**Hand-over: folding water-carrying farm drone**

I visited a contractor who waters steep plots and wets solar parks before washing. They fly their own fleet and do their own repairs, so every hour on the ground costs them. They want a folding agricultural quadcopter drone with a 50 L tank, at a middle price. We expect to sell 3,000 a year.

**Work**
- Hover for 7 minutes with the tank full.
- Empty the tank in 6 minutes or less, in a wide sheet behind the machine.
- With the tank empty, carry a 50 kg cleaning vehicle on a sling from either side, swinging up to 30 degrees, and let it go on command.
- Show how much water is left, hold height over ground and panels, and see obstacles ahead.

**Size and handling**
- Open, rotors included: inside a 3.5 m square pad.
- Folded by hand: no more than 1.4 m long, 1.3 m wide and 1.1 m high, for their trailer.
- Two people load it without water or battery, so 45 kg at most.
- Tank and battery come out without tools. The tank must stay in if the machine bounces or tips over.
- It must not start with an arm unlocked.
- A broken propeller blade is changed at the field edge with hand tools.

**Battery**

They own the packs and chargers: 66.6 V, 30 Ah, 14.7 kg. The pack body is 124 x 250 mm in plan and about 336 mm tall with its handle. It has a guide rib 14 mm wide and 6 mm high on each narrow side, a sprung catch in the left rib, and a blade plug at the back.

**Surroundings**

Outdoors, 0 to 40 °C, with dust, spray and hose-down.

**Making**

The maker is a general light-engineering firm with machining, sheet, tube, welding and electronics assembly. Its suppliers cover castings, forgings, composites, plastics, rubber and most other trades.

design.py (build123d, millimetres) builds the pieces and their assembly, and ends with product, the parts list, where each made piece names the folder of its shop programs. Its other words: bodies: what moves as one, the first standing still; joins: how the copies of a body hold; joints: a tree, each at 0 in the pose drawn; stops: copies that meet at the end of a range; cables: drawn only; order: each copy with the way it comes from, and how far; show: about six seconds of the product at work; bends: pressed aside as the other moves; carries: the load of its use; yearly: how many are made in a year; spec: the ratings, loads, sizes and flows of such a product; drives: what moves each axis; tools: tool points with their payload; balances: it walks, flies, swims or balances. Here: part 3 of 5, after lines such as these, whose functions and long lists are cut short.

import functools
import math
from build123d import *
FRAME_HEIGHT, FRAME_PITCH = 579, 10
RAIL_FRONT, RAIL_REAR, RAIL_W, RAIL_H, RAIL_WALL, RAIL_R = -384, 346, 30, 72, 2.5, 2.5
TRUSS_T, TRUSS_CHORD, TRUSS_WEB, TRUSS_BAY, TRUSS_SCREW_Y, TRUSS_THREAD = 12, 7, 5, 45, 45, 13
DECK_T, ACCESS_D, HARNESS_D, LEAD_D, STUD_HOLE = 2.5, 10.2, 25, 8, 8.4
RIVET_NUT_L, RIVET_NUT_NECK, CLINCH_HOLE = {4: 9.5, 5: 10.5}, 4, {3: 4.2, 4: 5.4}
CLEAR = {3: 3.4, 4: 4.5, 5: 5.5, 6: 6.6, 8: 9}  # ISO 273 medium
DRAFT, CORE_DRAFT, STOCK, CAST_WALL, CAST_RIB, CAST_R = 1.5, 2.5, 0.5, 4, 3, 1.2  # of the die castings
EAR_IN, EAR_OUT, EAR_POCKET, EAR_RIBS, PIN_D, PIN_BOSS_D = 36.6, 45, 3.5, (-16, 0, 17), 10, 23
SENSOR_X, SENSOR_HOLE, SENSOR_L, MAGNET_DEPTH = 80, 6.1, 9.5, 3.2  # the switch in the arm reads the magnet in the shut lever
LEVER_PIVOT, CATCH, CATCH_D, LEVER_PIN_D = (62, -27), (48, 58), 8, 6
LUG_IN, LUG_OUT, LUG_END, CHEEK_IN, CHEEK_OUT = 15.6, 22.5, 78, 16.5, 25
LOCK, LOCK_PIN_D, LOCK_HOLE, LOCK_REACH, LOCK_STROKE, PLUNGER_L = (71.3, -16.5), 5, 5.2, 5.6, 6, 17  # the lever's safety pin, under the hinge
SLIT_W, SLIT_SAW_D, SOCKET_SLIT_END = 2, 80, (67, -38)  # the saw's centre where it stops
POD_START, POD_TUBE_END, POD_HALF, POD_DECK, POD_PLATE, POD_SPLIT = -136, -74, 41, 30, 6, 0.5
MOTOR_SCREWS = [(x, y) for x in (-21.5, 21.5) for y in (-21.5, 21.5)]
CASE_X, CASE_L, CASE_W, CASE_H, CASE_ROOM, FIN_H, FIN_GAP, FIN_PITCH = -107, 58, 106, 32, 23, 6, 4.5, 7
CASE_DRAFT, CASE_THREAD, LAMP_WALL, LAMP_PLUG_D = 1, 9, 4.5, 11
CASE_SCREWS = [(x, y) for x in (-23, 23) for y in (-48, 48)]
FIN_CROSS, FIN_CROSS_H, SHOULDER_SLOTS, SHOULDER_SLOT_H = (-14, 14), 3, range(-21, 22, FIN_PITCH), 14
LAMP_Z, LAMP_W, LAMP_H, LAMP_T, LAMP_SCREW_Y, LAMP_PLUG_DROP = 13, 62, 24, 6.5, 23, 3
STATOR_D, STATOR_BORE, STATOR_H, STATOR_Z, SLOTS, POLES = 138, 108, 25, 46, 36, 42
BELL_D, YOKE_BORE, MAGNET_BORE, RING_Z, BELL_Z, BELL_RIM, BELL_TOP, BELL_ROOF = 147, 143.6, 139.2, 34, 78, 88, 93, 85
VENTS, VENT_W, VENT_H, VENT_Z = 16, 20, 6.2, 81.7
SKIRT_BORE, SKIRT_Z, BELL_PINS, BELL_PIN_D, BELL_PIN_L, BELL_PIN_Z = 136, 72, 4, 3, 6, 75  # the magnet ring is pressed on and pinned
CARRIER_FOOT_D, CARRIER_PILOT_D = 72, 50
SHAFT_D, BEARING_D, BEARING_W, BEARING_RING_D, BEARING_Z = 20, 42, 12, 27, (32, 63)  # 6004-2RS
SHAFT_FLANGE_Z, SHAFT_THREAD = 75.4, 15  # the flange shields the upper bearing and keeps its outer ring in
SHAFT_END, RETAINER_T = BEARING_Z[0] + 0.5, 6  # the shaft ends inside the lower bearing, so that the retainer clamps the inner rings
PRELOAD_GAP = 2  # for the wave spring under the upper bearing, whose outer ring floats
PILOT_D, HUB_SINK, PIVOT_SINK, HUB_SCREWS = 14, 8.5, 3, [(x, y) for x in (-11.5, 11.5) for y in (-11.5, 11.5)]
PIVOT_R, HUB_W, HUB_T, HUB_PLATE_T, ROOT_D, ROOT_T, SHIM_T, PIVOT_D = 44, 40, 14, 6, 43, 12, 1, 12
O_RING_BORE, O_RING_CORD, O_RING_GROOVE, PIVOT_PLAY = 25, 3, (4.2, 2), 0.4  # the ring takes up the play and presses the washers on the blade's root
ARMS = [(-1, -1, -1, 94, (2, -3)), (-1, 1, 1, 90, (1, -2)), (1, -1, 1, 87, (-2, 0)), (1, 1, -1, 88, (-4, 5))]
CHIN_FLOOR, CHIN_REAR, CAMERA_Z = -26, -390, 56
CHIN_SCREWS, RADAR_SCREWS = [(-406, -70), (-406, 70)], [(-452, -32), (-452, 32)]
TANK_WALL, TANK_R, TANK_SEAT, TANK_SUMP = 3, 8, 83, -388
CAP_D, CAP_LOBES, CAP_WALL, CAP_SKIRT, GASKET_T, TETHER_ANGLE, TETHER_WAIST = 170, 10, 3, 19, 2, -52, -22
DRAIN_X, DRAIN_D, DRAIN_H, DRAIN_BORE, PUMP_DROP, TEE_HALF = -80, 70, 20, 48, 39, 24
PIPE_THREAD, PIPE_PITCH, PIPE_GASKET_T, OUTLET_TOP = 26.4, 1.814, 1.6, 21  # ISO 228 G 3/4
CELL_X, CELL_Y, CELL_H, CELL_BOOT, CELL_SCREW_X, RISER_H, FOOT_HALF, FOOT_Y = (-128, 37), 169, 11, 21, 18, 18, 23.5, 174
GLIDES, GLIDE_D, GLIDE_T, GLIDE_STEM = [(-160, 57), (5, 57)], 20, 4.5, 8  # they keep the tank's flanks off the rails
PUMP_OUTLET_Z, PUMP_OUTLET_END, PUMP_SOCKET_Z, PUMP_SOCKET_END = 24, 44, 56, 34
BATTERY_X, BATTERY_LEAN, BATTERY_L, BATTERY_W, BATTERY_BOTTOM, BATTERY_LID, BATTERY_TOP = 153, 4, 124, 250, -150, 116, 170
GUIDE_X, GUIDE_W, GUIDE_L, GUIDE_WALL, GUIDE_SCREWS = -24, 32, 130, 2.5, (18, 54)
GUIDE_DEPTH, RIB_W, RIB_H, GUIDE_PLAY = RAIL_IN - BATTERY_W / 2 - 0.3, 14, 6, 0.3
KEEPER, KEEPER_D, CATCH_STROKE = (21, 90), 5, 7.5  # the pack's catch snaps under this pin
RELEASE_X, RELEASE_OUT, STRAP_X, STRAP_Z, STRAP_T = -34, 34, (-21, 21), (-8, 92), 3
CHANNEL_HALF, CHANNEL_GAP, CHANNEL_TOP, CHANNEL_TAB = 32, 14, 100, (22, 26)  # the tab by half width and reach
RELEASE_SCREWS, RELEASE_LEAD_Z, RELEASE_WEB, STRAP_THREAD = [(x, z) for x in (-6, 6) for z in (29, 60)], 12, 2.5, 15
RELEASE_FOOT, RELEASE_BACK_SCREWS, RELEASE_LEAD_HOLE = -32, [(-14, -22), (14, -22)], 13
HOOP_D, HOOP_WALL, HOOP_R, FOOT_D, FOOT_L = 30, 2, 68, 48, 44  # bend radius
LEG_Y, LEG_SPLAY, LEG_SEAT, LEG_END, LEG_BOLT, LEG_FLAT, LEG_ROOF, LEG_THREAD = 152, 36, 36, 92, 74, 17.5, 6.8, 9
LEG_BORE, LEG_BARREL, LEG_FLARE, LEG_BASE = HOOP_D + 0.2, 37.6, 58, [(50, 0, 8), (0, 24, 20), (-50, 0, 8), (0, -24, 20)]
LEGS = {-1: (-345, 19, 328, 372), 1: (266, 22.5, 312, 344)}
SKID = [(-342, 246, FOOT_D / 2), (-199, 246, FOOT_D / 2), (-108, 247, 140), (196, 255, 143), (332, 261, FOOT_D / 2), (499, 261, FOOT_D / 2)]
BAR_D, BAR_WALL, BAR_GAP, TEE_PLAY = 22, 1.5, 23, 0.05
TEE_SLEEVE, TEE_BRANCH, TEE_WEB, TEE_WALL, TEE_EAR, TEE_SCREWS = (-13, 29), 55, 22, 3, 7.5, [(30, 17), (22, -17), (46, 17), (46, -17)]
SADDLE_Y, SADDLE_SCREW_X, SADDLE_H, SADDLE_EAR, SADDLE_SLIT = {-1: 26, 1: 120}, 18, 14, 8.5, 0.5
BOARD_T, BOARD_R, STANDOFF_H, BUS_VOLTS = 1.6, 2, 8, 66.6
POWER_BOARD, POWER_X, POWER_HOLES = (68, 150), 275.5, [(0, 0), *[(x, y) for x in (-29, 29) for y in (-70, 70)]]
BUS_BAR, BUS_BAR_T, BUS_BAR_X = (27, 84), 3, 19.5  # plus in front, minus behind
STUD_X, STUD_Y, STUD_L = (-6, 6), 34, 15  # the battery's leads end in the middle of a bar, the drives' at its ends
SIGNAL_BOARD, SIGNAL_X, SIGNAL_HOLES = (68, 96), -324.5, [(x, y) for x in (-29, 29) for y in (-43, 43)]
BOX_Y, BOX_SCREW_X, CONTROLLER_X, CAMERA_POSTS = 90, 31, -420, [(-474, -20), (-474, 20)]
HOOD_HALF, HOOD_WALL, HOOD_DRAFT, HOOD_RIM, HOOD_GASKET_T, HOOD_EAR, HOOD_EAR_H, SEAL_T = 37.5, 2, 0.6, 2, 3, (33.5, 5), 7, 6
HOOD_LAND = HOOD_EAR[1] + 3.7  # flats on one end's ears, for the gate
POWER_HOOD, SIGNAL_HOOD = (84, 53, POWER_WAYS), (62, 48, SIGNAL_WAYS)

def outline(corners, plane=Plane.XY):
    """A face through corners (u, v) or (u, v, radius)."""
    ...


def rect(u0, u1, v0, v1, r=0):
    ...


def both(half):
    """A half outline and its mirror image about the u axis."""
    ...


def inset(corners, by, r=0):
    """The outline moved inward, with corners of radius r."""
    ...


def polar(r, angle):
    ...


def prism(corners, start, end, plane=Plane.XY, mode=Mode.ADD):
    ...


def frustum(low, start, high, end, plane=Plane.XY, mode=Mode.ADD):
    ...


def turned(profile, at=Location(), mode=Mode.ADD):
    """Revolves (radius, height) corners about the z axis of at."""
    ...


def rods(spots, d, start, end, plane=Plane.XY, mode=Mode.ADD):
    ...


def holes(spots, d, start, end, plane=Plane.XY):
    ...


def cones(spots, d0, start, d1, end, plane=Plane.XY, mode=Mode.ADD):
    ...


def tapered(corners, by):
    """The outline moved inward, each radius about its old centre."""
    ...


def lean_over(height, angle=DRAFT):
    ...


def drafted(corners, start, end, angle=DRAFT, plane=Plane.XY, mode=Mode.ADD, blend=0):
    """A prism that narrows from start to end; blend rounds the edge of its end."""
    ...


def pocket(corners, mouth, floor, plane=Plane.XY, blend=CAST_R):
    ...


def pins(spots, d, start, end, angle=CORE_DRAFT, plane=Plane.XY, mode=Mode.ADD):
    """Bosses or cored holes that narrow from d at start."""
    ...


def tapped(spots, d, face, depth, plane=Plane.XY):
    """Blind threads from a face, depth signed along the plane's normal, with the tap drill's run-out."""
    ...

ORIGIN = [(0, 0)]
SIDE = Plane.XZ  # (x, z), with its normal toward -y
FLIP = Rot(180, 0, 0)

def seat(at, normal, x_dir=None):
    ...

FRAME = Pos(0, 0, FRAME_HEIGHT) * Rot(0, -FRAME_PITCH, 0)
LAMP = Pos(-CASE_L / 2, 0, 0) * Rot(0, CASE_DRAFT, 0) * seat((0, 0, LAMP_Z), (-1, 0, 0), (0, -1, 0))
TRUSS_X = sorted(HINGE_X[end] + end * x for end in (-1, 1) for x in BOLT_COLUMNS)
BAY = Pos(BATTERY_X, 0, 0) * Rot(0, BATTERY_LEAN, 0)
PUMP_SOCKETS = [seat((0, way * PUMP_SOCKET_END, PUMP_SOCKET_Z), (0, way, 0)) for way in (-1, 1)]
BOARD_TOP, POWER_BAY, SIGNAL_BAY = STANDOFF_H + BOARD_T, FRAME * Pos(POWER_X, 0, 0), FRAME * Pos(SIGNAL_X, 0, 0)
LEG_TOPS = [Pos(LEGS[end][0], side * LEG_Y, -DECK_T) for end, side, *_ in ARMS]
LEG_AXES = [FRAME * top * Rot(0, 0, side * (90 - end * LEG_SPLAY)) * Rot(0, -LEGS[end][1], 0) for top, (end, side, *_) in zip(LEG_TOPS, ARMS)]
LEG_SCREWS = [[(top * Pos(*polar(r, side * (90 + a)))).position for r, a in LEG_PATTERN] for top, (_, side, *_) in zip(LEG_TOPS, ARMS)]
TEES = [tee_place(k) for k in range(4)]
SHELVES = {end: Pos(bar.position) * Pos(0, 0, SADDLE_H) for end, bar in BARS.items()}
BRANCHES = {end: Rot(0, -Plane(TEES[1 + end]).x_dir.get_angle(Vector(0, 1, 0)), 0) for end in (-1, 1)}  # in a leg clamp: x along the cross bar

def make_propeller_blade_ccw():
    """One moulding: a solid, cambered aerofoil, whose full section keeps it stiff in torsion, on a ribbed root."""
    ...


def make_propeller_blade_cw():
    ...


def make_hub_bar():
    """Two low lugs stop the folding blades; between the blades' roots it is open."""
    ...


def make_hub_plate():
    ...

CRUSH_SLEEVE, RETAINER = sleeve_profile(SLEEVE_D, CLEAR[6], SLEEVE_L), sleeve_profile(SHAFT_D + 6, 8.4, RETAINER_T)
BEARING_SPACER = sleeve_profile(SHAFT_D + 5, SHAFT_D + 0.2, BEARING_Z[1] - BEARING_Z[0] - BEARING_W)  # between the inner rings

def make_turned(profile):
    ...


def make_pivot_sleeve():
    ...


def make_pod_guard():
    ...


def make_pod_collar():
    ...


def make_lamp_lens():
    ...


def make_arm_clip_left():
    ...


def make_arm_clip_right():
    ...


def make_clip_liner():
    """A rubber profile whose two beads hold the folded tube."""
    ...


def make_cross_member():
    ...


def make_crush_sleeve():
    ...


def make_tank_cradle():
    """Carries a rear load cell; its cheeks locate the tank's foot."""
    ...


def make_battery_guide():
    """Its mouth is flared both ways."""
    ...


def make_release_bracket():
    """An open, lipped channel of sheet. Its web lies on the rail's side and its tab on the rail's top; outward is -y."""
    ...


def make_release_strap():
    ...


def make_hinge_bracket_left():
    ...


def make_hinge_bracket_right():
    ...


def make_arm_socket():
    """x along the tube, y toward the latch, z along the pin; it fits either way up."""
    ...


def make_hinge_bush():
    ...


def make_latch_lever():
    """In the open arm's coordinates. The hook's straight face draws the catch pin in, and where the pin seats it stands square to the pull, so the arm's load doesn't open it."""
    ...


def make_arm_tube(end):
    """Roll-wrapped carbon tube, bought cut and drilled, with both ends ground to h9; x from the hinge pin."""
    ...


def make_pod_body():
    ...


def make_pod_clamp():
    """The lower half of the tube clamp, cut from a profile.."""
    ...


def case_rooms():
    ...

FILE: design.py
@functools.cache
def case_casting():
    half, gap = CASE_W / 2, FIN_GAP / 2
    groove = lambda at, depth: [(at - gap, CASE_H), (at - gap + 0.06 * depth, CASE_H - depth, 0.8), (at + gap - 0.06 * depth, CASE_H - depth, 0.8), (at + gap, CASE_H)]
    with BuildPart() as part:
        drafted(rect(-CASE_L / 2, CASE_L / 2, -half, half, 5), 0, CASE_H, CASE_DRAFT)
        add(case_rooms(), mode=Mode.SUBTRACT)
        for k in range(-5, 6):
            prism(groove(k * FIN_PITCH, FIN_H), -CASE_L, CASE_L, Plane.YZ, Mode.SUBTRACT)
        for x in FIN_CROSS:
            prism(groove(x, FIN_CROSS_H), -half, half, SIDE, Mode.SUBTRACT)
        for way in (-1, 1):
            prism([(way * half, CASE_H - 13), (way * half, CASE_H), (way * (half - 10), CASE_H)], -CASE_L, CASE_L, Plane.YZ, Mode.SUBTRACT)
            for x in SHOULDER_SLOTS:
                pocket(rect(x - gap - 0.2, x + gap + 0.2, way * (half - 7), way * (half + 7), gap), CASE_H, CASE_H - SHOULDER_SLOT_H, blend=0.8)
    return part.part


def make_controller_case():
    with BuildPart() as part:
        add(case_casting())
        tapped(CASE_SCREWS, 4, 0, CASE_THREAD)
        holes(LAMP_HOLES, 3, -LAMP_WALL, 0, Plane(LAMP))
        holes([(0, -LAMP_PLUG_DROP)], LAMP_PLUG_D, -LAMP_WALL, 0, Plane(LAMP))
    return part.part


def carrier_profile():
    low, high, top = BEARING_Z[0] + BEARING_W, BEARING_Z[1] - PRELOAD_GAP, BEARING_Z[1] + BEARING_W
    bore, slip = BEARING_D / 2 - 0.01, BEARING_D / 2 + 0.01  # N7 for the lower bearing, G7 for the upper one
    return [(bore + 0.5, POD_DECK - 3), (CARRIER_PILOT_D / 2 - 0.53, POD_DECK - 3), (CARRIER_PILOT_D / 2 - 0.03, POD_DECK - 2.5), (CARRIER_PILOT_D / 2 - 0.03, POD_DECK),
            (CARRIER_FOOT_D / 2, POD_DECK), (CARRIER_FOOT_D / 2, STATOR_Z - 3), (STATOR_BORE / 2 + 2, STATOR_Z - 3), (STATOR_BORE / 2 + 2, STATOR_Z),
            (STATOR_BORE / 2 - 0.02, STATOR_Z), (STATOR_BORE / 2 - 0.02, STATOR_Z + STATOR_H - 4), (STATOR_BORE / 2 - 1, STATOR_Z + STATOR_H - 3), (bore + 4, STATOR_Z + STATOR_H - 3),
            (bore + 4, top), (slip + 0.5, top), (slip, top - 0.5), (slip, high), (bore - 2.5, high), (bore - 2.5, low), (bore, low), (bore, POD_DECK - 2.5)]


def make_stator_carrier():
    """: a spoked hub that holds both bearings and the stator."""
    with BuildPart() as part:
        turned(carrier_profile())
        for k in range(8):
            prism(both([(26.5, 9, 5.5), (47.5, 18, 5.5), (51, 5, 20)]), STATOR_Z - 5, STATOR_Z + STATOR_H, Plane(Rot(0, 0, 45 * k)), Mode.SUBTRACT)
        holes(MOTOR_SCREWS, 5, POD_DECK, STATOR_Z - 3)
    return part.part


def shaft_profile():
    seat_top, r, pilot = BEARING_Z[1] + BEARING_W, SHAFT_D / 2, PILOT_D / 2 + 0.02
    return [(0, SHAFT_END), (r - 0.5, SHAFT_END), (r, SHAFT_END + 1), (r, seat_top), (r + 3, seat_top), (r + 3, SHAFT_FLANGE_Z), (22, SHAFT_FLANGE_Z), (22, BELL_ROOF),
            (pilot, BELL_ROOF), (pilot, BELL_TOP + 4), (pilot - 0.6, BELL_TOP + 5), (0, BELL_TOP + 5)]


def make_rotor_shaft():
    """; the propeller's screws pass the bell and go into its flange."""
    with BuildPart() as part:
        turned(shaft_profile())
        tapped(ORIGIN, 8, SHAFT_END, SHAFT_THREAD)
        holes(HUB_SCREWS, 6, SHAFT_FLANGE_Z, BELL_ROOF)
    return part.part


def make_shaft_retainer():
    return make_turned(RETAINER)


def make_bearing_spacer():
    return make_turned(BEARING_SPACER)


def bell_profile():
    r, spigot = BELL_D / 2, YOKE_BORE / 2 + 0.03
    return [(PILOT_D / 2, BELL_ROOF), (SKIRT_BORE / 2, BELL_ROOF), (SKIRT_BORE / 2, SKIRT_Z), (spigot - 0.5, SKIRT_Z), (spigot, SKIRT_Z + 0.5), (spigot, BELL_Z), (r, BELL_Z),
            (r, BELL_RIM - 1), (r - 1.5, BELL_RIM), (32, BELL_TOP - 3), (26, BELL_TOP), (PILOT_D / 2, BELL_TOP)]


def radial(count):
    """Planes through the rotor's axis, evenly spaced, with their normals outward."""
    return [Plane(Rot(0, 0, 360 / count * k) * Plane.YZ.location) for k in range(count)]


def make_rotor_bell():
    """The posts between its vents pump air through the windings."""
    with BuildPart() as part:
        turned(bell_profile())
        for plane in radial(VENTS):
            prism(rect(-VENT_W / 2, VENT_W / 2, VENT_Z - VENT_H / 2, VENT_Z + VENT_H / 2, VENT_H / 2), SKIRT_BORE / 2 - 2, BELL_D / 2 + 1, plane, Mode.SUBTRACT)
        for plane in radial(BELL_PINS):
            holes([(0, BELL_PIN_Z)], BELL_PIN_D - 0.02, SKIRT_BORE / 2 - 1, BELL_D / 2, plane)
        holes(HUB_SCREWS, CLEAR[6], BELL_ROOF, BELL_TOP)
    return part.part


def toothed(count, r0, r1, w0, w1):
    """A ring's outline with teeth from radius r0 to r1, w0 and w1 wide there."""
    return [tuple(Vector(x, y).rotate(Axis.Z, 360 / count * k))[:2] for k in range(count) for x, y in ((r0, -w0 / 2), (r1, -w1 / 2), (r1, w1 / 2), (r0, w0 / 2))]


def make_stator():
    """Wound stator of the frameless motor, 138 x 25, with its end turns.."""
    with BuildPart() as part:
        prism(toothed(SLOTS, 57, STATOR_D / 2 - 0.15, 4, 9), STATOR_Z, STATOR_Z + STATOR_H)
        with BuildSketch(Plane.XY.offset(STATOR_Z - 3.5)):
            with PolarLocations(62, SLOTS):
                Rectangle(9, 9)
        extrude(amount=STATOR_H + 6.5)
        holes(ORIGIN, STATOR_BORE, STATOR_Z, STATOR_Z + STATOR_H)
    return part.part


def make_magnet_ring():
    """Rotor of the frameless motor: a steel yoke with its magnets."""
    with BuildPart() as part:
        rods(ORIGIN, BELL_D, RING_Z, BELL_Z)
        holes(ORIGIN, YOKE_BORE, RING_Z, BELL_Z)
        for plane in radial(BELL_PINS):
            holes([(0, BELL_PIN_Z)], BELL_PIN_D, SKIRT_BORE / 2, BELL_D / 2 + 1, plane)
        with BuildSketch(Plane.XY.offset(STATOR_Z)):
            with PolarLocations(MAGNET_BORE / 2 + 1.3, POLES):
                Rectangle(2.6, 8.5)
        extrude(amount=STATOR_H)
    return part.part


# ---------------------------------------------------------------- landing gear
def hoop_corners(side):
    """The centre line of a hoop, from the front socket to the rear one."""
    front, rear = ([(LEG_AXES[k] * Pos(0, 0, -z)).position for z in (LEG_SEAT, LEGS[ARMS[k][0]][3])] for k in ((0, 2) if side < 0 else (1, 3)))
    return [*front, *[Vector(x, side * y, z) for x, y, z in SKID], *reversed(rear)]


def hoop_straights(side):
    corners = hoop_corners(side)
    ways = [(b - a).normalized() for a, b in zip(corners, corners[1:])]
    backs = [0, *[HOOP_R * math.tan(math.radians(a.get_angle(b)) / 2) for a, b in zip(ways, ways[1:])], 0]
    return [(corners[k] + way * backs[k], corners[k + 1] - way * backs[k + 1]) for k, way in enumerate(ways)]


def make_hoop(side):
    straights = hoop_straights(side)
    edges = [Edge.make_line(*s) for s in straights] + [Edge.make_tangent_arc(b, b - a, c) for (a, b), (c, _) in zip(straights, straights[1:])]
    with BuildPart() as part:
        with BuildSketch(Plane(straights[0][0], z_dir=straights[0][1] - straights[0][0])):
            Circle(HOOP_D / 2)
            Circle(HOOP_D / 2 - HOOP_WALL, mode=Mode.SUBTRACT)
        sweep(path=Wire(edges))
        for k in (0, 2) if side < 0 else (1, 3):
            holes([(0, -LEG_BOLT)], CLEAR[5], -HOOP_D, HOOP_D, Plane(LEG_AXES[k] * SIDE.location))
    return part.part


def make_hoop_left():
    return make_hoop(-1)


def make_hoop_right():
    return make_hoop(1)


FEET = [seat((a + b) / 2, b - a) for side in (-1, 1) for a, b in hoop_straights(side)[2::4]]


def leg_deck(end):
    """The deck's underside as a left socket sees it, and the screws in it."""
    top = LEG_TOPS[1 + end]
    return Plane(LEG_AXES[1 + end].inverse() * FRAME * top), [tuple(spot - top.position)[:2] for spot in LEG_SCREWS[1 + end]]


def leg_waist(end):
    """Where the flare meets the barrel, with x along the rail."""
    along = leg_deck(end)[0].x_dir
    return Plane((0, 0, -LEG_FLARE), (along.X, along.Y, 0), (0, 0, 1))


def leg_flare(end, shrink=0):
    r = LEG_BARREL / 2
    ring = [(*polar(r * math.sqrt(2), 90 * k), r - 0.5) for k in range(4)]
    return Solid.make_loft([outline(tapered(corners, shrink), plane).outer_wire() for corners, plane in ((LEG_BASE, leg_deck(end)[0]), (ring, leg_waist(end)))], ruled=True)


@functools.cache
def leg_hollows(end):
    """Both gussets are cored from above.."""
    waist, r = leg_waist(end), LEG_BARREL / 2 - 0.7
    with BuildPart() as part:
        add(leg_flare(end, 2.6))
        frustum(rect(-r, r, -r, r, r - 1), 0, rect(2 - r, r - 2, 2 - r, r - 2, r - 4), 80, waist, Mode.SUBTRACT)
        frustum(rect(-60, 60, -4, 4), 13, rect(-60, 60, -15, 15), 80, waist, Mode.INTERSECT)
    return part.part


@functools.cache
def leg_socket_casting(end):
    """z along the left leg. The barrel flares into two gussets along the rail; its roof takes the screws."""
    r = LEG_BORE / 2 - 0.3
    with BuildPart() as bore:
        turned([(0, -LEG_END), (r, -LEG_END), (r - 1, -20), (r - 1.7, 5), (0, 5)])
        split(bisect_by=leg_deck(end)[0].offset(-LEG_ROOF), keep=Keep.BOTTOM)
        fillet(bore.faces().sort_by(Axis.Z)[-1].edges(), 0.6)
    with BuildPart() as part:
        add(leg_flare(end))
        pins(ORIGIN, LEG_BARREL - 0.2, -LEG_FLARE, -LEG_END, 0.8)
        add([leg_hollows(end), bore.part], mode=Mode.SUBTRACT)
    return part.part


@functools.cache
def make_leg_socket(end, side):
    deck, screws = leg_deck(end)
    with BuildPart() as part:
        add(leg_socket_casting(end))
        holes(ORIGIN, LEG_BORE, -LEG_END, -LEG_SEAT)
        for way in (-1, 1):
            prism(rect(-30, 30, way * LEG_FLAT, way * 30), -LEG_END, 8 - LEG_BOLT, mode=Mode.SUBTRACT)
        holes([(0, -LEG_BOLT)], CLEAR[5], -HOOP_D, HOOP_D, SIDE)
        holes(screws, 5, -LEG_THREAD, 0, deck)
        for spot in screws:
            turned([(0, 0), (2.1, 0), (2.1, -LEG_THREAD - 3.3), (0, -LEG_THREAD - 4.55)], deck.location * Pos(*spot), Mode.SUBTRACT)  # the tap drill
        if side > 0:
            mirror(about=Plane.XZ, mode=Mode.REPLACE)
    return part.part


def make_front_leg_socket_left():
    return make_leg_socket(-1, -1)


def make_front_leg_socket_right():
    return make_leg_socket(-1, 1)


def make_rear_leg_socket_left():
    return make_leg_socket(1, -1)


def make_rear_leg_socket_right():
    return make_leg_socket(1, 1)


def tee_cores(end):
    """What the slides form, with x along the cross bar: the leg's slanting bore, roughly and from both ends, and the cross bar's."""
    leg, middle, cores = BRANCHES[end].inverse(), sum(TEE_SLEEVE) / 2, []
    for way, z in zip((1, -1), reversed(TEE_SLEEVE)):
        mouth, half_way = ((leg * Pos(0, 0, at)).position for at in (z, middle))
        with BuildPart() as bore:
            rods(ORIGIN, HOOP_D - STOCK, -90, 90, Plane(leg))
            rods(ORIGIN, 5 * HOOP_D, *sorted((z + way, way * 120)), Plane(leg))
            prism(rect(0, math.copysign(HOOP_D, half_way.X - mouth.X), -HOOP_D, HOOP_D), -90, 90, Plane(leg))
        with BuildPart() as core:
            pins([(0.9 * mouth.X + 0.1 * half_way.X, 0)], HOOP_D - 2.2, half_way.Z, way * 90, -2)
            add(bore.part, mode=Mode.INTERSECT)
        cores.append(core.part)
    with BuildPart() as core:
        pins(ORIGIN, BAR_D - 2.8, BAR_GAP, 130, -2, Plane.YZ)
        pins(ORIGIN, BAR_D - 2.8, BAR_GAP, 8, 2, Plane.YZ)
        holes(ORIGIN, HOOP_D + 5, -90, 90, Plane(leg))
    return [*cores, core.part]


@functools.cache
def tee_casting(end):
    (low, high), branch, r, small = TEE_SLEEVE, BRANCHES[end], HOOP_D / 2 + TEE_WALL, BAR_D / 2 + TEE_WALL
    side = Plane(branch * SIDE.location)
    with BuildPart() as part:
        turned([(0, low - 0.6), (r, low, 1), (r, high, 1), (0, high + 0.6)])
        turned([(0, 10), (small, 10), (small, TEE_BRANCH, 1), (0, TEE_BRANCH + 0.5)], branch * seat((0, 0, 0), (1, 0, 0), (0, 0, 1)))
        for way in (-1, 1):
            drafted([(22, TEE_WEB), (TEE_BRANCH - 4, TEE_WEB, 5), (TEE_BRANCH - 4, -TEE_WEB, 5), (19, -TEE_WEB, 5), (11, -17)], 0, way * 3.5, 2 * DRAFT, side)
            pins(TEE_SCREWS, 8.6, 0, way * TEE_EAR, 2 * DRAFT, side)
            pins(TEE_SCREWS, 3.1, way * TEE_EAR, 0, 2, side, Mode.SUBTRACT)
        add([branch * core for core in tee_cores(end)], mode=Mode.SUBTRACT)
    return part.part


def tee_bored(end, branch_too=True):
    with BuildPart() as part:
        add(tee_casting(end))
        holes(ORIGIN, HOOP_D + TEE_PLAY, -50, 50)
        if branch_too:
            holes(ORIGIN, BAR_D + TEE_PLAY, BAR_GAP - STOCK, TEE_BRANCH + 1, Plane(BRANCHES[end] * Plane.YZ.location))
    return part.part


def make_leg_clamp(end):
    """A tee, slit through its branch: four screws close it on the leg and on the cross bar."""
    side = Plane(BRANCHES[end] * SIDE.location)
    with BuildPart() as part:
        add(tee_bored(end))
        prism(rect(0, 80, -SLIT_W / 2, SLIT_W / 2), -50, 50, mode=Mode.SUBTRACT)
        holes(TEE_SCREWS, CLEAR[4], -TEE_EAR, 0, side)
        holes(TEE_SCREWS, 4, 0, TEE_EAR, side)
    return part.part


def make_front_leg_clamp():
    return make_leg_clamp(-1)


def make_rear_leg_clamp():
    return make_leg_clamp(1)


def bar_half(end):
    return round(abs(TEES[1 + end].position.Y) - BAR_GAP, 1)


def make_cross_bar(end):
    half = bar_half(end)
    with BuildPart() as part:
        rods(ORIGIN, BAR_D, -half, half, Plane.YZ)
        holes(ORIGIN, BAR_D - 2 * BAR_WALL, -half, half, Plane.YZ)
        holes(ORIGIN, CLEAR[4], 0, BAR_D)  # drain
    return part.part


def make_front_cross_bar():
    return make_cross_bar(-1)


def make_rear_cross_bar():
    return make_cross_bar(1)


def foot_profile():
    ribs, pitch, bore = [], FOOT_L / 4, HOOP_D / 2 - 0.4
    for z in (pitch * k - FOOT_L / 2 for k in range(4)):
        ribs += [(19, z + 2), (FOOT_D / 2, z + 3, 1.5), (FOOT_D / 2, z + pitch - 3, 1.5), (19, z + pitch - 2)]
    return [(bore, -FOOT_L / 2), (19, -FOOT_L / 2), *ribs, (19, FOOT_L / 2), (bore, FOOT_L / 2)]


def make_foot():
    return make_turned(foot_profile())


def make_saddle_half(right, hole):
    """One half of the split clamp that holds a shelf on its cross bar."""
    with BuildPart() as part:
        prism([*right, *[(-c[0], *c[1:]) for c in reversed(right)]], -12, 12, SIDE)
        holes(ORIGIN, BAR_D, -12, 12, SIDE)
        holes([(-SADDLE_SCREW_X, 0), (SADDLE_SCREW_X, 0)], hole, -SADDLE_H, SADDLE_H)
    return part.part


def make_saddle():
    return make_saddle_half([(22, SADDLE_SLIT), (22, SADDLE_H, 1)], 4)


def make_saddle_cap():
    return make_saddle_half([(22, -SADDLE_SLIT), (22, -SADDLE_EAR, 1), (13, -SADDLE_EAR, 1), (7, -SADDLE_H, 6)], CLEAR[4])


SADDLE_SCREWS = {end: [(x, y) for y in (-SADDLE_Y[end], SADDLE_Y[end]) for x in (-SADDLE_SCREW_X, SADDLE_SCREW_X)] for end in (-1, 1)}
HEIGHT_RADAR_SCREWS, CONVERTER_SCREWS, METER_SCREWS = [(-32, -12), (-32, 12)], [(-18, -85), (-18, 85)], [(32, -62), (32, 12)]
CONVERTER_HALF = 142
NOZZLES, NOZZLE_INLET = [(24, -75), (24, 75)], (24, -50)  # under the rear shelf
SHELF_NUTS = {-1: HEIGHT_RADAR_SCREWS, 1: CONVERTER_SCREWS + METER_SCREWS}
METER_PORTS = [SHELVES[1] * Pos(x, y - side * 22, DECK_T + 14) for (x, y), side in zip(METER_SCREWS, (-1, 1))]


def make_front_shelf():
    with BuildPart() as part:
        prism(rect(-39, 25, -38, 38, 4), 0, DECK_T)
        holes(SADDLE_SCREWS[-1], CLEAR[4], 0, DECK_T)
        holes(SHELF_NUTS[-1], CLINCH_HOLE[4], 0, DECK_T)
    return part.part


def make_rear_shelf():
    with BuildPart() as part:
        prism(both([(-25, 168, 6), (18, 168, 6), (26, 135, 10), (58, 125, 8)]), 0, DECK_T)
        for y in (-108, -88, 88, 108):
            prism(rect(26, 50, y - 5, y + 5, 5), 0, DECK_T, mode=Mode.SUBTRACT)
        holes(SADDLE_SCREWS[1], CLEAR[4], 0, DECK_T)
        holes(SHELF_NUTS[1], CLINCH_HOLE[4], 0, DECK_T)
        holes(NOZZLES, STUD_HOLE, 0, DECK_T)
    return part.part


# ---------------------------------------------------------------- boards
def make_board(size, screws):
    with BuildPart() as part:
        prism(rect(-size[0] / 2, size[0] / 2, -size[1] / 2, size[1] / 2, BOARD_R), 0, BOARD_T)
        holes(screws, 3.2, 0, BOARD_T)
    return part.part


LAMP_BOARD, LAMP_HOLES = (LAMP_W - 5, LAMP_H - 5), [(-LAMP_SCREW_Y, 0), (LAMP_SCREW_Y, 0)]


def make_power_board():
    return make_board(POWER_BOARD, POWER_HOLES)


def make_signal_board():
    return make_board(SIGNAL_BOARD, SIGNAL_HOLES)


def make_lamp_board():
    return make_board(LAMP_BOARD, LAMP_HOLES)


def make_bus_bar():
    """Soldered on the power board; the drives' current stays in it."""
    with BuildPart() as part:
        prism(rect(-BUS_BAR[0] / 2, BUS_BAR[0] / 2, -BUS_BAR[1] / 2, BUS_BAR[1] / 2, 2), 0, BUS_BAR_T)
        holes([(x, y) for x in STUD_X for y in (-STUD_Y, 0, STUD_Y)], 5, 0, BUS_BAR_T)
    return part.part


def hood_ears(half):
    return [(a * HOOD_EAR[0], b * (half + HOOD_EAR[1])) for a in (-1, 1) for b in (-1, 1)]


def hood_form(half, high):
    plan = rect(-HOOD_HALF, HOOD_HALF, -half, half, 2.5)
    with BuildPart() as part:
        frustum(plan, HOOD_RIM, inset(plan, HOOD_DRAFT, 2.5), high)
        fillet(part.edges().group_by(Axis.Z)[-1], 2)
        for u, v in hood_ears(half):
            web = rect(u - 3, u + 3, math.copysign(half - HOOD_WALL, v), v)
            frustum(web, HOOD_RIM, inset(web, 0.1), HOOD_EAR_H)
            turned([(0, 0), (4, 0), (4, HOOD_RIM), (3.9, HOOD_EAR_H), (0, HOOD_EAR_H)], Pos(u, v, 0))
        land = half + HOOD_LAND
        prism([(land - 0.03, 0), (land, HOOD_RIM), (land - 0.07, HOOD_EAR_H), (land + 1, HOOD_EAR_H), (land + 1, 0)], -HOOD_HALF, HOOD_HALF, Plane.YZ, Mode.SUBTRACT)
    return part.part


def hood_window(high):
    x, top = HOOD_HALF - HOOD_WALL - 3, high - HOOD_WALL - 3
    right = [(x, HOOD_RIM), (x - lean_over(top, 3), top)]
    return [*right, *[(-u, z) for u, z in reversed(right)]]


def make_hood(half, high, _):
    """Its ears stand on the deck, which sets the gasket's squeeze; each seal lies between an end frame and a rib."""
    x, y, under_roof = HOOD_HALF - HOOD_WALL, half - HOOD_WALL, high - HOOD_WALL
    rib = y - SEAL_T
    with BuildPart() as part:
        add(hood_form(half, high))
        frustum(rect(-x, x, -y, y), HOOD_RIM, inset(rect(-x, x, -y, y), HOOD_DRAFT), under_roof, mode=Mode.SUBTRACT)
        for way in (-1, 1):
            prism([(way * (rib - back), z) for back, z in ((0, high - 1), (0.4, BOARD_TOP + 5), (1.6, BOARD_TOP + 5), (2, high - 1))], -x, x, Plane.YZ)
        prism(hood_window(high), -half, half, SIDE, Mode.SUBTRACT)
        holes(hood_ears(half), CLEAR[3], 0, HOOD_EAR_H)
    return part.part


def make_power_hood():
    return make_hood(*POWER_HOOD)


def make_signal_hood():
    return make_hood(*SIGNAL_HOOD)


def hood_gasket_outlines(half):
    x, y = HOOD_HALF + 0.8, half + 0.8
    return rect(-x, x, -y, y, 2), rect(5 - x, x - 5, SEAL_T + 3.5 - y, y - SEAL_T - 3.5, 1)


def make_hood_gasket(half):
    rim, window = hood_gasket_outlines(half)
    with BuildPart() as part:
        prism(rim, 0, HOOD_GASKET_T)
        prism(window, 0, HOOD_GASKET_T, mode=Mode.SUBTRACT)
    return part.part


def make_power_gasket():
    return make_hood_gasket(POWER_HOOD[0])


def make_signal_gasket():
    return make_hood_gasket(SIGNAL_HOOD[0])


def seal_outline(high):
    """One millimetre larger than its seat in the hood."""
    x = HOOD_HALF - HOOD_WALL + 1
    return rect(-x, x, HOOD_RIM, high - HOOD_WALL + 1, 1)


def make_lead_seal(_, high, ways):
    """Closed-cell foam, which stretches over the plugs and lugs."""
    with BuildPart() as part:
        prism(seal_outline(high), 0, SEAL_T)
        for x, z, d in ways.values():
            holes([(x, z)], d, 0, SEAL_T)
    return part.part


def make_power_seal():
    return make_lead_seal(*POWER_HOOD)


def make_signal_seal():
    return make_lead_seal(*SIGNAL_HOOD)


# ---------------------------------------------------------------- bought parts
def hexagon(across):
    return [polar(across / math.sqrt(3), 60 * k) for k in range(6)]


def make_screw(d, length, button=False):
    """ISO 4762, or ISO 7380 with a button head."""
    head, key = ({3: (5.7, 2), 4: (7.6, 2.5), 5: (9.5, 3), 6: (10.5, 4), 8: (14, 5)} if button else {3: (5.5, 2.5), 4: (7, 3), 5: (8.5, 4), 6: (10, 5), 8: (13, 6)})[d]
    high = 0.55 * d if button else d
    crown = [(head / 2, 0.15 * high), (0.45 * head, 0.4 * high), (0.22 * head, high)] if button else [(head / 2, 0.9 * high), (0.45 * head, high)]
    with BuildPart() as part:
        turned([(0, -length), (0.39 * d, -length), (d / 2, 0.11 * d - length), (d / 2, 0), (head / 2, 0), *crown, (0, high)])
        prism(hexagon(key), 0.45 * high, high, mode=Mode.SUBTRACT)
    return part.part


def make_tapping_screw(length):
    with BuildPart() as part:
        turned([(0, -length), (0.4, -length), (2.1, 3.4 - length), (2.1, 0), (4, 0), (4, 2), (2.6, 3.5), (0, 3.5)])
        for slot in (rect(-2, 2, -0.5, 0.5), rect(-0.5, 0.5, -2, 2)):
            prism(slot, 1.6, 3.5, mode=Mode.SUBTRACT)
    return part.part


def make_nut(d, across, high, collar=0):
    with BuildPart() as part:
        prism(hexagon(across), 0, high)
        if collar:
            cones(ORIGIN, 0.94 * across, high, 0.8 * across, high + collar)
        holes(ORIGIN, d, 0, high + collar)
    return part.part


def make_clinch_nut(d, body, high):
    return make_turned([(d / 2, -0.9), (CLINCH_HOLE[d] / 2, -0.9), (CLINCH_HOLE[d] / 2, 0), (body / 2, 0), (body / 2, high), (d / 2, high)])


def make_ring(bore, d, high):
    with BuildPart() as part:
        turned(rect(bore / 2, d / 2, 0, high))
    return part.part


def make_grommet(d):
    """For a hole of that size in a rail or deck.."""
    r, back = d / 2, -RAIL_WALL
    return make_turned([(r - 1, back - 1.5), (r - 0.3, back - 1.5), (r + 0.6, back), (r, back), (r, 0), (r + 2, 0), (r + 2, 1.5, 1), (r - 1, 1.5, 1)])


def make_dowel(d, length):
    with BuildPart() as part:
        rods(ORIGIN, d, 0, length)
        chamfer(part.edges().filter_by(GeomType.CIRCLE), d / 10)
    return part.part


def make_hinge_pin():
    """ISO 7379 shoulder screw, 10 f9 x 90, M8, class 12.9."""
    r, length = PIN_D / 2 - 0.02, 2 * EAR_OUT
    with BuildPart() as part:
        turned([(0, -length - 13), (3.4, -length - 13), (4, -length - 12.4), (4, -length), (r, -length), (r, 0), (8, 0), (8, 6.4), (7.4, 7), (0, 7)])
        prism(hexagon(5), 3, 7, mode=Mode.SUBTRACT)
    return part.part


def make_plunger():
    """The threaded body of an indexing plunger; its pin stands out at z = 0."""
    with BuildPart() as part:
        turned([(0, 0), (3.3, 0), (4, 0.7), (4, PLUNGER_L), (0, PLUNGER_L)])
        prism(hexagon(8.5), PLUNGER_L, PLUNGER_L + 5)
        holes(ORIGIN, LOCK_PIN_D + 0.06, 0, PLUNGER_L + 5)
    return part.part


def make_plunger_pin():
    """With the knob that draws it."""
    r, knob = LOCK_PIN_D / 2, PLUNGER_L + 5
    return make_turned([(0, -LOCK_REACH), (r - 0.5, -LOCK_REACH), (r, 0.8 - LOCK_REACH), (r, knob), (5, knob), (4.5, knob + 6), (7, knob + 8, 1), (7, knob + 12, 2), (0, knob + 12)])


def make_rivet_nut(d):
    """With a countersunk head, as set in a rail's wall.."""
    r, back, end = d / 2 + 1, -RAIL_WALL, -RIVET_NUT_L[d]
    return make_turned([(r + 1, 0), (r, -1), (r, back), (r + 0.8, back), (r + 0.8, back - 1.2), (r, back - 1.2), (r, end), (d / 2, end), (d / 2, -RIVET_NUT_NECK),
                        (r - 0.6, -RIVET_NUT_NECK), (r - 0.6, 0)])


def make_o_ring():
    with BuildPart() as part:
        Torus((O_RING_BORE + O_RING_CORD) / 2, O_RING_CORD / 2)
    return part.part


def make_spacer(length):
    """Hexagon spacer, M3 male and female."""
    with BuildPart() as part:
        prism(hexagon(5.5), 0, length)
        rods(ORIGIN, 3, -5, 0)
        holes(ORIGIN, 3, length - 6, length)
    return part.part


PLUG_X, PLUG_Z, PLUG_POLES = 90, 104, (-19, 19)  # the battery's plus and minus blades, in its own coordinates

CATCH_TOP = KEEPER[1] - KEEPER_D / 2 - 0.2


def make_battery():
    x, y = BATTERY_L / 2, BATTERY_W / 2
    with BuildPart() as part:
        prism(rect(-x, x, -y, y, 10), BATTERY_BOTTOM, BATTERY_LID)
        prism(rect(22, x + 2, -y - 2, y + 2, 10), BATTERY_BOTTOM, BATTERY_BOTTOM + 8)
        prism(rect(-x, x, -y - 5, y + 5, 10), BATTERY_LID, BATTERY_LID + 22)
        frustum(rect(-x + 2, x - 2, -y, y, 8), BATTERY_LID + 22, rect(-x + 3, x - 3, -y + 2, y - 2, 8), BATTERY_TOP + 6)
        prism([(GUIDE_X + u, z) for z, u in both([(BATTERY_LID, RIB_W / 2), (0, RIB_W / 2), (-20, 2)])], -y - RIB_H, y + RIB_H, SIDE)
        prism(rect(GUIDE_X - GUIDE_W / 2, GUIDE_X + GUIDE_W / 2, -y - 11, y + 11, 2), BATTERY_LID, BATTERY_LID + 10)
        for way in (-1, 1):  # lead-ins
            prism([(way * y, BATTERY_BOTTOM), (way * y, BATTERY_BOTTOM + 20), (way * (y - 8), BATTERY_BOTTOM)], -x, 4, Plane.YZ, Mode.SUBTRACT)
        prism(rect(22, 30, -y - 2.5, y + 2.5), BATTERY_BOTTOM, BATTERY_LID)
        prism(both([(x - 4, 66), (112, 44, 4)]), PLUG_Z, BATTERY_TOP - 16)
        for pole in PLUG_POLES:
            prism(rect(PLUG_X - 6, PLUG_X + 6, pole - 15, pole + 15, 2), PLUG_Z - 16, PLUG_Z)
        prism(rect(-34, 34, -84, 84, 8), BATTERY_TOP - 16, BATTERY_TOP + 6, mode=Mode.SUBTRACT)
        prism([(-92, BATTERY_TOP), (-70, BATTERY_TOP + 16, 8), (70, BATTERY_TOP + 16, 8), (92, BATTERY_TOP), (72, BATTERY_TOP), (64, BATTERY_TOP + 7), (-64, BATTERY_TOP + 7), (-72, BATTERY_TOP)], -12, 12, Plane.YZ)
        rods([(46, 0)], 16, BATTERY_TOP, BATTERY_TOP + 8)  # its switch
        prism([(-y - RIB_H, CATCH_TOP - 14.2), (CATCH_STROKE + 9.2 - y, CATCH_TOP - 14.2), (CATCH_STROKE + 9.2 - y, BATTERY_TOP + 6), (2.8 - y, BATTERY_TOP + 6),
               (2.8 - y, CATCH_TOP + 0.1), (-y - RIB_H, CATCH_TOP + 0.1)], GUIDE_X - 4.1, GUIDE_X + 4.1, Plane.YZ, Mode.SUBTRACT)
    return part.part


def make_battery_catch():
    """The pack's sprung bolt, with a ramp below and the slider for the thumb beside the handle."""
    y, tip, top = -BATTERY_W / 2, -BATTERY_W / 2 - RIB_H - CATCH_STROKE + 0.5, BATTERY_TOP + 6.1
    with BuildPart() as part:
        prism([(tip, CATCH_TOP), (tip, CATCH_TOP - 2), (tip + 7, CATCH_TOP - 14), (y + 9, CATCH_TOP - 14), (y + 9, top), (y + 3, top), (y + 3, CATCH_TOP)], GUIDE_X - 4, GUIDE_X + 4, Plane.YZ)
        prism(rect(GUIDE_X - 6, 22, y + 2.5, y + 27, 2), top, top + 3)
        prism(rect(-4, 16, y + 6, y + 23, 2), top + 3, top + 7)
    return part.part


SOCKET_SCREWS = [(TRUSS_X[2], -TRUSS_SCREW_Y), (TRUSS_X[2], TRUSS_SCREW_Y)]


def make_battery_socket():
    """In the frame's coordinates. Its sprung contacts give 1.5 each way, more than the pack's play in its guides.."""
    x = TRUSS_X[2] - TRUSS_T / 2
    with BuildPart() as part:
        prism(rect(x, x + 14, -52, 52, 3), RAIL_H, RAIL_H + 4)
        prism(rect(x + 8, x + 42, -40, 40, 3), RAIL_H, RAIL_H + 40)
        split(bisect_by=Plane(BAY).offset(PLUG_Z - 0.5), keep=Keep.BOTTOM)
        for pole in PLUG_POLES:
            pocket = rect(PLUG_X - 7.5, PLUG_X + 7.5, pole - 16.5, pole + 16.5, 2)
            prism(pocket, PLUG_Z - 17, PLUG_Z, Plane(BAY), Mode.SUBTRACT)
            frustum(pocket, PLUG_Z - 3, inset(pocket, -2, 4), PLUG_Z, Plane(BAY), Mode.SUBTRACT)
            rods([(PLUG_X + way * 10, PLUG_Z - 10) for way in (-1, 1)], 8, -pole - 12, 12 - pole, Plane(BAY * SIDE.location))
        holes(SOCKET_SCREWS, CLEAR[4], RAIL_H, RAIL_H + 4)
    return part.part


def make_load_cell():
    with BuildPart() as part:
        prism(rect(-24, 24, -13, 13, 4), 0, 4)
        frustum(rect(-12, 12, -12, 12, 5), 4, rect(-11, 11, -11, 11, 4), CELL_H - 2)
        rods(ORIGIN, 20, CELL_H - 2, CELL_H)
        rods(ORIGIN, LEAD_D - 1, -CELL_BOOT, 0)
        holes([(-CELL_SCREW_X, 0), (CELL_SCREW_X, 0)], CLEAR[4], 0, 4)
    return part.part


def make_box(high, sockets, half=26):
    """A sealed box with two lugs, and round connectors toward -y.."""
    with BuildPart() as part:
        prism(rect(-26, 26, -half, half, 4), 0, high)
        prism(rect(-BOX_SCREW_X - 4, BOX_SCREW_X + 4, -5, 5, 3), 0, 3)
        for x in sockets:
            rods([(x, high / 2)], 9, half, half + 7, SIDE)
        holes([(-BOX_SCREW_X, 0), (BOX_SCREW_X, 0)], CLEAR[3], 0, 3)
    return part.part


def make_glide():
    return make_turned([(0, -5), (GLIDE_STEM / 2 - 0.5, -5), (GLIDE_STEM / 2 + 0.04, -3.5), (GLIDE_STEM / 2 + 0.04, 0), (GLIDE_D / 2, 0), (GLIDE_D / 2, 0.5), (4, GLIDE_T), (0, GLIDE_T)])


def make_stud():
    return make_turned([(0, 0), (2.5, 0), (2.5, STUD_L - 0.6), (1.9, STUD_L), (0, STUD_L)])


LUG_T, OUTLET_BARREL, INLET_BARREL = 2.5, seat((0, 8, 4.4), (0, 1, 0)), seat((0, 9, 5.4), (0, *polar(1, 32)))


def make_lug(d, barrel):
    """A narrow tube lug for a lead of that diameter, which leaves toward +y.."""
    with BuildPart() as part:
        prism([(-5, -5.5, 4.9), (5, -5.5, 4.9), (5, 12), (-5, 12)], 0, LUG_T)
        rods(ORIGIN, d + 2, 0, 14, Plane(barrel))
        holes(ORIGIN, d, 4, 14, Plane(barrel))
        holes(ORIGIN, 5.3, 0, LUG_T)
    return part.part


def make_flight_controller():
    with BuildPart() as part:
        prism(rect(-27, 27, -40, 40, 5), 0, 20)
        chamfer(part.edges().group_by(Axis.Z)[-1], 1.5)
        prism(rect(-20, 20, -47, 47), 2, 11)
    return part.part


PAD = rect(-24, 24, -37, 37, 4)


def make_damping_pad():
    with BuildPart() as part:
        prism(PAD, 0, 5)
    return part.part


def make_speed_controller():
    with BuildPart() as part:
        prism(rect(-20, 25, -41, 41, 6), CASE_ROOM - 13, CASE_ROOM)
        for y in (-32, 32):
            rods([(y, CASE_ROOM - 14)], 15, -17, 22, Plane.YZ)
    return part.part


def make_camera():
    with BuildPart() as part:
        prism(rect(-508, -468, -37, 37, 3), CAMERA_Z - 11, CAMERA_Z + 10)
        prism(rect(-482, -460, -40, 40), CAMERA_Z - 8, CAMERA_Z + 10, mode=Mode.SUBTRACT)
        rods([(y, CAMERA_Z) for y in (-24, 0, 24)], 16, -511, -508, Plane.YZ)
        holes(CAMERA_POSTS, CLEAR[3], CAMERA_Z - 11, CAMERA_Z)
    return part.part


def make_front_radar():
    with BuildPart() as part:
        prism([(-468, CHIN_FLOOR), (-509, -116, 4), (-488, -124, 4), (-462, -62, 10), (-436, -44, 4), (-436, CHIN_FLOOR)], -50, 50, SIDE)
        chamfer(part.faces().filter_by(Axis.Y).edges().filter_by_position(Axis.Z, -200, CHIN_FLOOR - 1), 2)
        holes(RADAR_SCREWS, 4, CHIN_FLOOR - 12, CHIN_FLOOR)
        rods([(y, v) for y in (-42, 42) for v in (14, 88)], 5, -1, 1.5, Plane((-468, 0, CHIN_FLOOR), (0, 1, 0), (-90, 0, 41)))  # the screws of its radome
    return part.part


def make_height_radar():
    with BuildPart() as part:
        prism(rect(-114, -40, -37, 37, 4), -18, 10)
        fillet(part.edges().group_by(Axis.Z)[-1], 2)
        prism(rect(-42, -25, -19, 19, 2), DECK_T, DECK_T + 3)
        rods([(-70, 0)], 12, 10, 13)
        prism(rect(-115, -39, -38, 38, 5), -12, -9)  # the rim where its halves meet
        holes(HEIGHT_RADAR_SCREWS, CLEAR[4], 0, 10)
    return part.part


def make_converter():
    """A rounded case with arched fins over its back."""
    with BuildPart() as part:
        prism(rect(-86, -26, -38, -6, 15), -CONVERTER_HALF, CONVERTER_HALF, SIDE)
        fillet([edge for end in (0, -1) for edge in part.faces().sort_by(Axis.Y)[end].edges()], 12)
        for y in range(-120, 121, 10):
            prism([(-79, -14), (-64, DECK_T + 3, 26), (-27, DECK_T + 3, 3), (-27, -20)], y - 1.2, y + 1.2, SIDE)
        prism(rect(-56, -34, -32, -12, 4), -CONVERTER_HALF - 3, CONVERTER_HALF + 3, SIDE)
        prism(rect(-32, -11, -95, 95, 2), DECK_T, DECK_T + 3)
        holes(CONVERTER_SCREWS, CLEAR[4], 0, 10)
    return part.part


def make_flow_meter():
    (x, y0), (_, y1) = METER_SCREWS
    with BuildPart() as part:
        prism(rect(x - 22, x + 22, y0 + 7, y1 - 7, 4), DECK_T, DECK_T + 26)
        prism(rect(x - 6, x + 6, y0 - 5, y1 + 5, 3), DECK_T, DECK_T + 3)
        rods([(y, DECK_T + 14) for y in (y0 + 22, y1 - 22)], 9, x - 36, x + 36, Plane.YZ)
        for start in (x - 36, x + 24):  # the nuts that clamp the hoses
            for y in (y0 + 22, y1 - 22):
                prism([(y + u, DECK_T + 14 + v) for u, v in hexagon(17)], start, start + 12, Plane.YZ)
        holes([(y, DECK_T + 14) for y in (y0 + 22, y1 - 22)], 6.5, x - 36, x + 36, Plane.YZ)
        holes(METER_SCREWS, CLEAR[4], 0, 10)
    return part.part


def make_check_valve():
    """On the pump's outlet: it keeps the tank shut when the pump stands or the hose is off. Both ends are push-in collets.."""
    return make_turned([(5, -12), (8, -12), (8, 8), (9, 9), (9, 26), (6, 26), (6, 12), (3.5, 12), (3.5, 0), (5, 0)])


def make_nozzle():
    """A flood nozzle on a stud: the hose pushes into its side, and the jet fans out aft over a deflector.."""
    x, z = NOZZLE_INLET
    with BuildPart() as part:
        turned([(0, 9), (4, 9), (4, 0), (8, 0), (8, -5), (5.5, -7), (5.5, z + 12), (9.5, z + 10), (9.5, z - 10), (6, z - 11), (6, z - 20), (0, z - 20)])
        rods([(0, z)], 17, 0, x, Plane.YZ)
        holes([(0, z)], 12, x - 14, x, Plane.YZ)
        holes([(0, z)], 7, -3, x, Plane.YZ)
        holes(ORIGIN, 3.8, z - 15, z)
        prism([(-3, z - 13), (7, z - 13), (7, z - 19), (-3, z - 16.5, 2)], -7, 7, SIDE, Mode.SUBTRACT)
    return part.part


def make_pump_plug():
    """A sealed M12 plug; z = 0 at the end of its socket."""
    return make_turned([(0, 0), (6, 0), (6, -8), (7.5, -8), (7.5, 4), (6.5, 5), (6.5, 18), (4, 30), (0, 30)])


def make_puck():
    with BuildPart() as part:
        turned([(0, -9), (4, -9), (4, 0), (14, 0), (26, 3, 2), (28, 8, 2), (27, 13, 3), (14, 16, 20), (0, 16)])
    return part.part


def make_post_antenna():
    with BuildPart() as part:
        turned([(0, -58), (5, -58), (5, -50), (14, -50), (14, 0, 2), (0, 0)])
    return part.part


def make_whip():
    with BuildPart() as part:
        turned([(0, 9), (4, 9), (4, 0), (7, 0), (7, -14), (0, -14)])
        turned([(0, 2), (5, 2), (5, -90), (2.5, -170, 2), (0, -170)], Pos(0, 0, -12) * Rot(0, FRAME_PITCH, 0))
    return part.part


def make_service_plug():
    """A sealed socket whose cap hangs on its tether."""
    with BuildPart() as part:
        turned([(0, 9), (4, 9), (4, 0), (7, 0), (7, -30), (10, -34), (10, -48), (12.5, -50), (12.5, -63, 3), (0, -63)])
        prism([(-2, -60), (2, -60), (7, -93), (3, -93)], -1.5, 1.5, SIDE)
        turned(rect(0, 10.5, -4, 4), seat((5, 0, -100), (-1, -1, 0.6)))
    return part.part


def make_vent():
    """The cap's breather valve, which also holds its tether."""
    with BuildPart() as part:
        turned([(1.5, -12), (4, -12), (4, 0), (10, 0), (10, 3, 1), (1.5, 4)])
    return part.part


def make_cap_tether():
    r, top = CAP_D / 2 + 2.5, GASKET_T + CAP_WALL
    with BuildPart() as part:
        prism([(-12, top), (22, top, 20), (r - 14, top + 9, 14), (r + 2, top - 6, 14), (r + 2, -28), (r + 4, -28), (r + 4, top - 5.1, 16), (r - 13.3, top + 11.1, 16), (21.8, top + 2, 18), (-12, top + 2)], -9, 9, SIDE)
        holes(ORIGIN, STUD_HOLE, top, top + 2)
        for way in (-1, 1):  # a waist for the lanyard
            prism(rect(r, r + 6, way * 5, way * 9), TETHER_WAIST - 1.5, TETHER_WAIST + 1.5, mode=Mode.SUBTRACT)
    return part.part


def make_strainer():
    with BuildPart() as part:
        turned([(0, -62), (20, -62), (22, -4.5), (DRAIN_BORE / 2 + 0.04, -TANK_WALL), (DRAIN_BORE / 2 + 0.04, 0), (24.8, 0), (24.8, GASKET_T), (20.5, GASKET_T), (18.5, -60.5), (0, -60.5)])
        for k in range(3):
            for z in (-56, -38, -20):
                prism(rect(-7, 7, z, z + 15), -30, 30, Plane(Rot(0, 0, 60 * k) * SIDE.location), Mode.SUBTRACT)
    return part.part


def make_outlet_tee():
    with BuildPart() as part:
        rods(ORIGIN, 36, OUTLET_TOP + PIPE_GASKET_T, PUMP_DROP + 17)
        rods(ORIGIN, PIPE_THREAD, OUTLET_TOP - 14, OUTLET_TOP + PIPE_GASKET_T)
        rods([(0, PUMP_DROP)], 32, PIPE_GASKET_T - TEE_HALF, TEE_HALF - PIPE_GASKET_T, SIDE)
        rods([(0, PUMP_DROP)], PIPE_THREAD, -TEE_HALF - 10, TEE_HALF + 10, SIDE)
        holes(ORIGIN, 20, 0, PUMP_DROP)
        holes([(0, PUMP_DROP)], 18, -50, 50, SIDE)
    return part.part


def make_pump_case():
    """Union nut, volute with its outlet, and the canned motor."""
    with BuildPart() as part:
        turned([(PIPE_THREAD / 2, 0), (21, 0), (21, 12), (26, 14), (26, 34), (22, 36), (22, 70), (25, 70), (25, 80, 3), (16, 84), (0, 84), (0, 74), (4, 74), (4, 68), (12.5, 68),
                (12.5, 40), (4, 40), (4, 31), (22, 31), (22, 17), (9, 17), (9, 11), (PIPE_THREAD / 2, 11)])
        rods([polar(25, 45 + 90 * k) for k in range(4)], 8, 68, 80)
        rods([(0, PUMP_OUTLET_Z)], 10, 23, PUMP_OUTLET_END, Plane.YZ)
        holes([(0, PUMP_OUTLET_Z)], 7, 20, PUMP_OUTLET_END, Plane.YZ)
        for place in PUMP_SOCKETS:
            rods(ORIGIN, 12, -14, 0, Plane(place))
    return part.part


def make_pump_rotor():
    with BuildPart() as part:
        turned([(0, 19), (3.97, 19), (3.97, 28), (20, 28), (20, 30), (3.97, 30), (3.97, 41), (12, 41), (12, 67), (3.97, 67), (3.97, 73.9), (0, 73.9)])
        prism(toothed(6, 3.5, 19, 2, 2), 20, 28)
    return part.part


HOOK, HOOK_D, HOOK_STROKE, CARABINER_D = (-32, -52), 8, 14, 7


def make_release():
    """A servo release; its bolt crosses the fork and carries the carabiner. Outward is -y."""
    (y, z), half = HOOK, CHANNEL_HALF - RELEASE_WEB - 0.5
    with BuildPart() as part:
        prism(rect(-half, half, RELEASE_WEB - RELEASE_OUT, -RELEASE_WEB, 3), RELEASE_FOOT, 22)
        prism(rect(-10, 10, y - 9, y), RELEASE_FOOT, 22)
        for x0, x1 in ((-10, -4), (4, 10)):
            prism([(y - 9, RELEASE_FOOT), (y - 9, z - 9, 8), (y + 9, z - 9, 8), (y + 9, RELEASE_FOOT)], x0, x1, Plane.YZ)
        holes([HOOK], HOOK_D + 0.1, -10, 10, Plane.YZ)
        holes([(x, STRAP_Z[0]) for x in STRAP_X], 6, RELEASE_OUT - STRAP_THREAD, RELEASE_OUT, SIDE)
        holes(RELEASE_BACK_SCREWS, 5, RELEASE_WEB, RELEASE_WEB + 14, SIDE)
    return part.part


def make_release_bolt():
    with BuildPart() as part:
        rods([HOOK], HOOK_D, -10, 14, Plane.YZ)
        chamfer(part.edges().filter_by(GeomType.CIRCLE), 0.6)
    return part.part


def make_carabiner():
    path = outline([(-10, 0, 9.4), (10, 0, 9.4), (24, -82, 20), (-24, -82, 20)], Plane.YZ).outer_wire()
    with BuildPart() as part:
        with BuildSketch(Plane(path @ 0, z_dir=path % 0)):
            Circle(CARABINER_D / 2)
        sweep(path=path)
        rods(ORIGIN, CARABINER_D + 3, -8, 8, Plane((0, 17, -41), z_dir=(0, 14, -82)))  # the screw sleeve of its gate
    return part.part


# ---------------------------------------------------------------- assembly
def downward(place, spots, z):
    """Places for screws that go down from height z."""
    return [place * Pos(x, y, z) for x, y in spots]


def upward(place, spots, z):
    return [spot * FLIP for spot in downward(place, spots, z)]


if __name__ == "__main__":
    bracket_left, bracket_right, socket, lever, bush = make_hinge_bracket_left(), make_hinge_bracket_right(), make_arm_socket(), make_latch_lever(), make_hinge_bush()
    truss, crush_sleeve, tank_cradle, guide, liner = make_cross_member(), make_crush_sleeve(), make_tank_cradle(), make_battery_guide(), make_clip_liner()
    clip_left, clip_right, release_bracket, strap = make_arm_clip_left(), make_arm_clip_right(), make_release_bracket(), make_release_strap()
    pod_body, pod_clamp, guard, collar, case = make_pod_body(), make_pod_clamp(), make_pod_guard(), make_pod_collar(), make_controller_case()
    carrier, shaft, retainer, bell, stator, magnet_ring = make_stator_carrier(), make_rotor_shaft(), make_shaft_retainer(), make_rotor_bell(), make_stator(), make_magnet_ring()
    hub_bar, hub_plate, blade_sleeve, blade_cw, blade_ccw = make_hub_bar(), make_hub_plate(), make_pivot_sleeve(), make_propeller_blade_cw(), make_propeller_blade_ccw()
    front_clamp, rear_clamp, foot, saddle = make_front_leg_clamp(), make_rear_leg_clamp(), make_foot(), make_saddle()
    front_tube, rear_tube, lens, lamp_board, speed_controller = make_arm_tube(-1), make_arm_tube(1), make_lamp_lens(), make_lamp_board(), make_speed_controller()
    load_cell, release, carabiner, post_antenna, pump_case, pump_rotor = make_load_cell(), make_release(), make_carabiner(), make_post_antenna(), make_pump_case(), make_pump_rotor()
    outer_ring, inner_ring = make_ring(BEARING_RING_D + 0.6, BEARING_D, BEARING_W), make_ring(SHAFT_D, BEARING_RING_D, BEARING_W)
    shim, wave_washer, magnet, hall_switch = make_ring(PIVOT_D + 0.2, 37, SHIM_T), make_ring(6.4, 12, 0.5), make_ring(0, 6, 3), make_ring(0, 6, SENSOR_L)
    hinge_pin, catch_pin, lever_pin, short_spacer, long_spacer = make_hinge_pin(), make_dowel(CATCH_D, 2 * CHEEK_OUT), make_dowel(LEVER_PIN_D, 45), make_spacer(STANDOFF_H), make_spacer(45)
    m3x6, m3x8, m4x8, m4x10, m4x12, m4x30, m5x12, m5x10, m6x16, m3x12 = (
        make_screw(*size, True) for size in ((3, 6), (3, 8), (4, 8), (4, 10), (4, 12), (4, 30), (5, 12), (5, 10), (6, 16), (3, 12)))
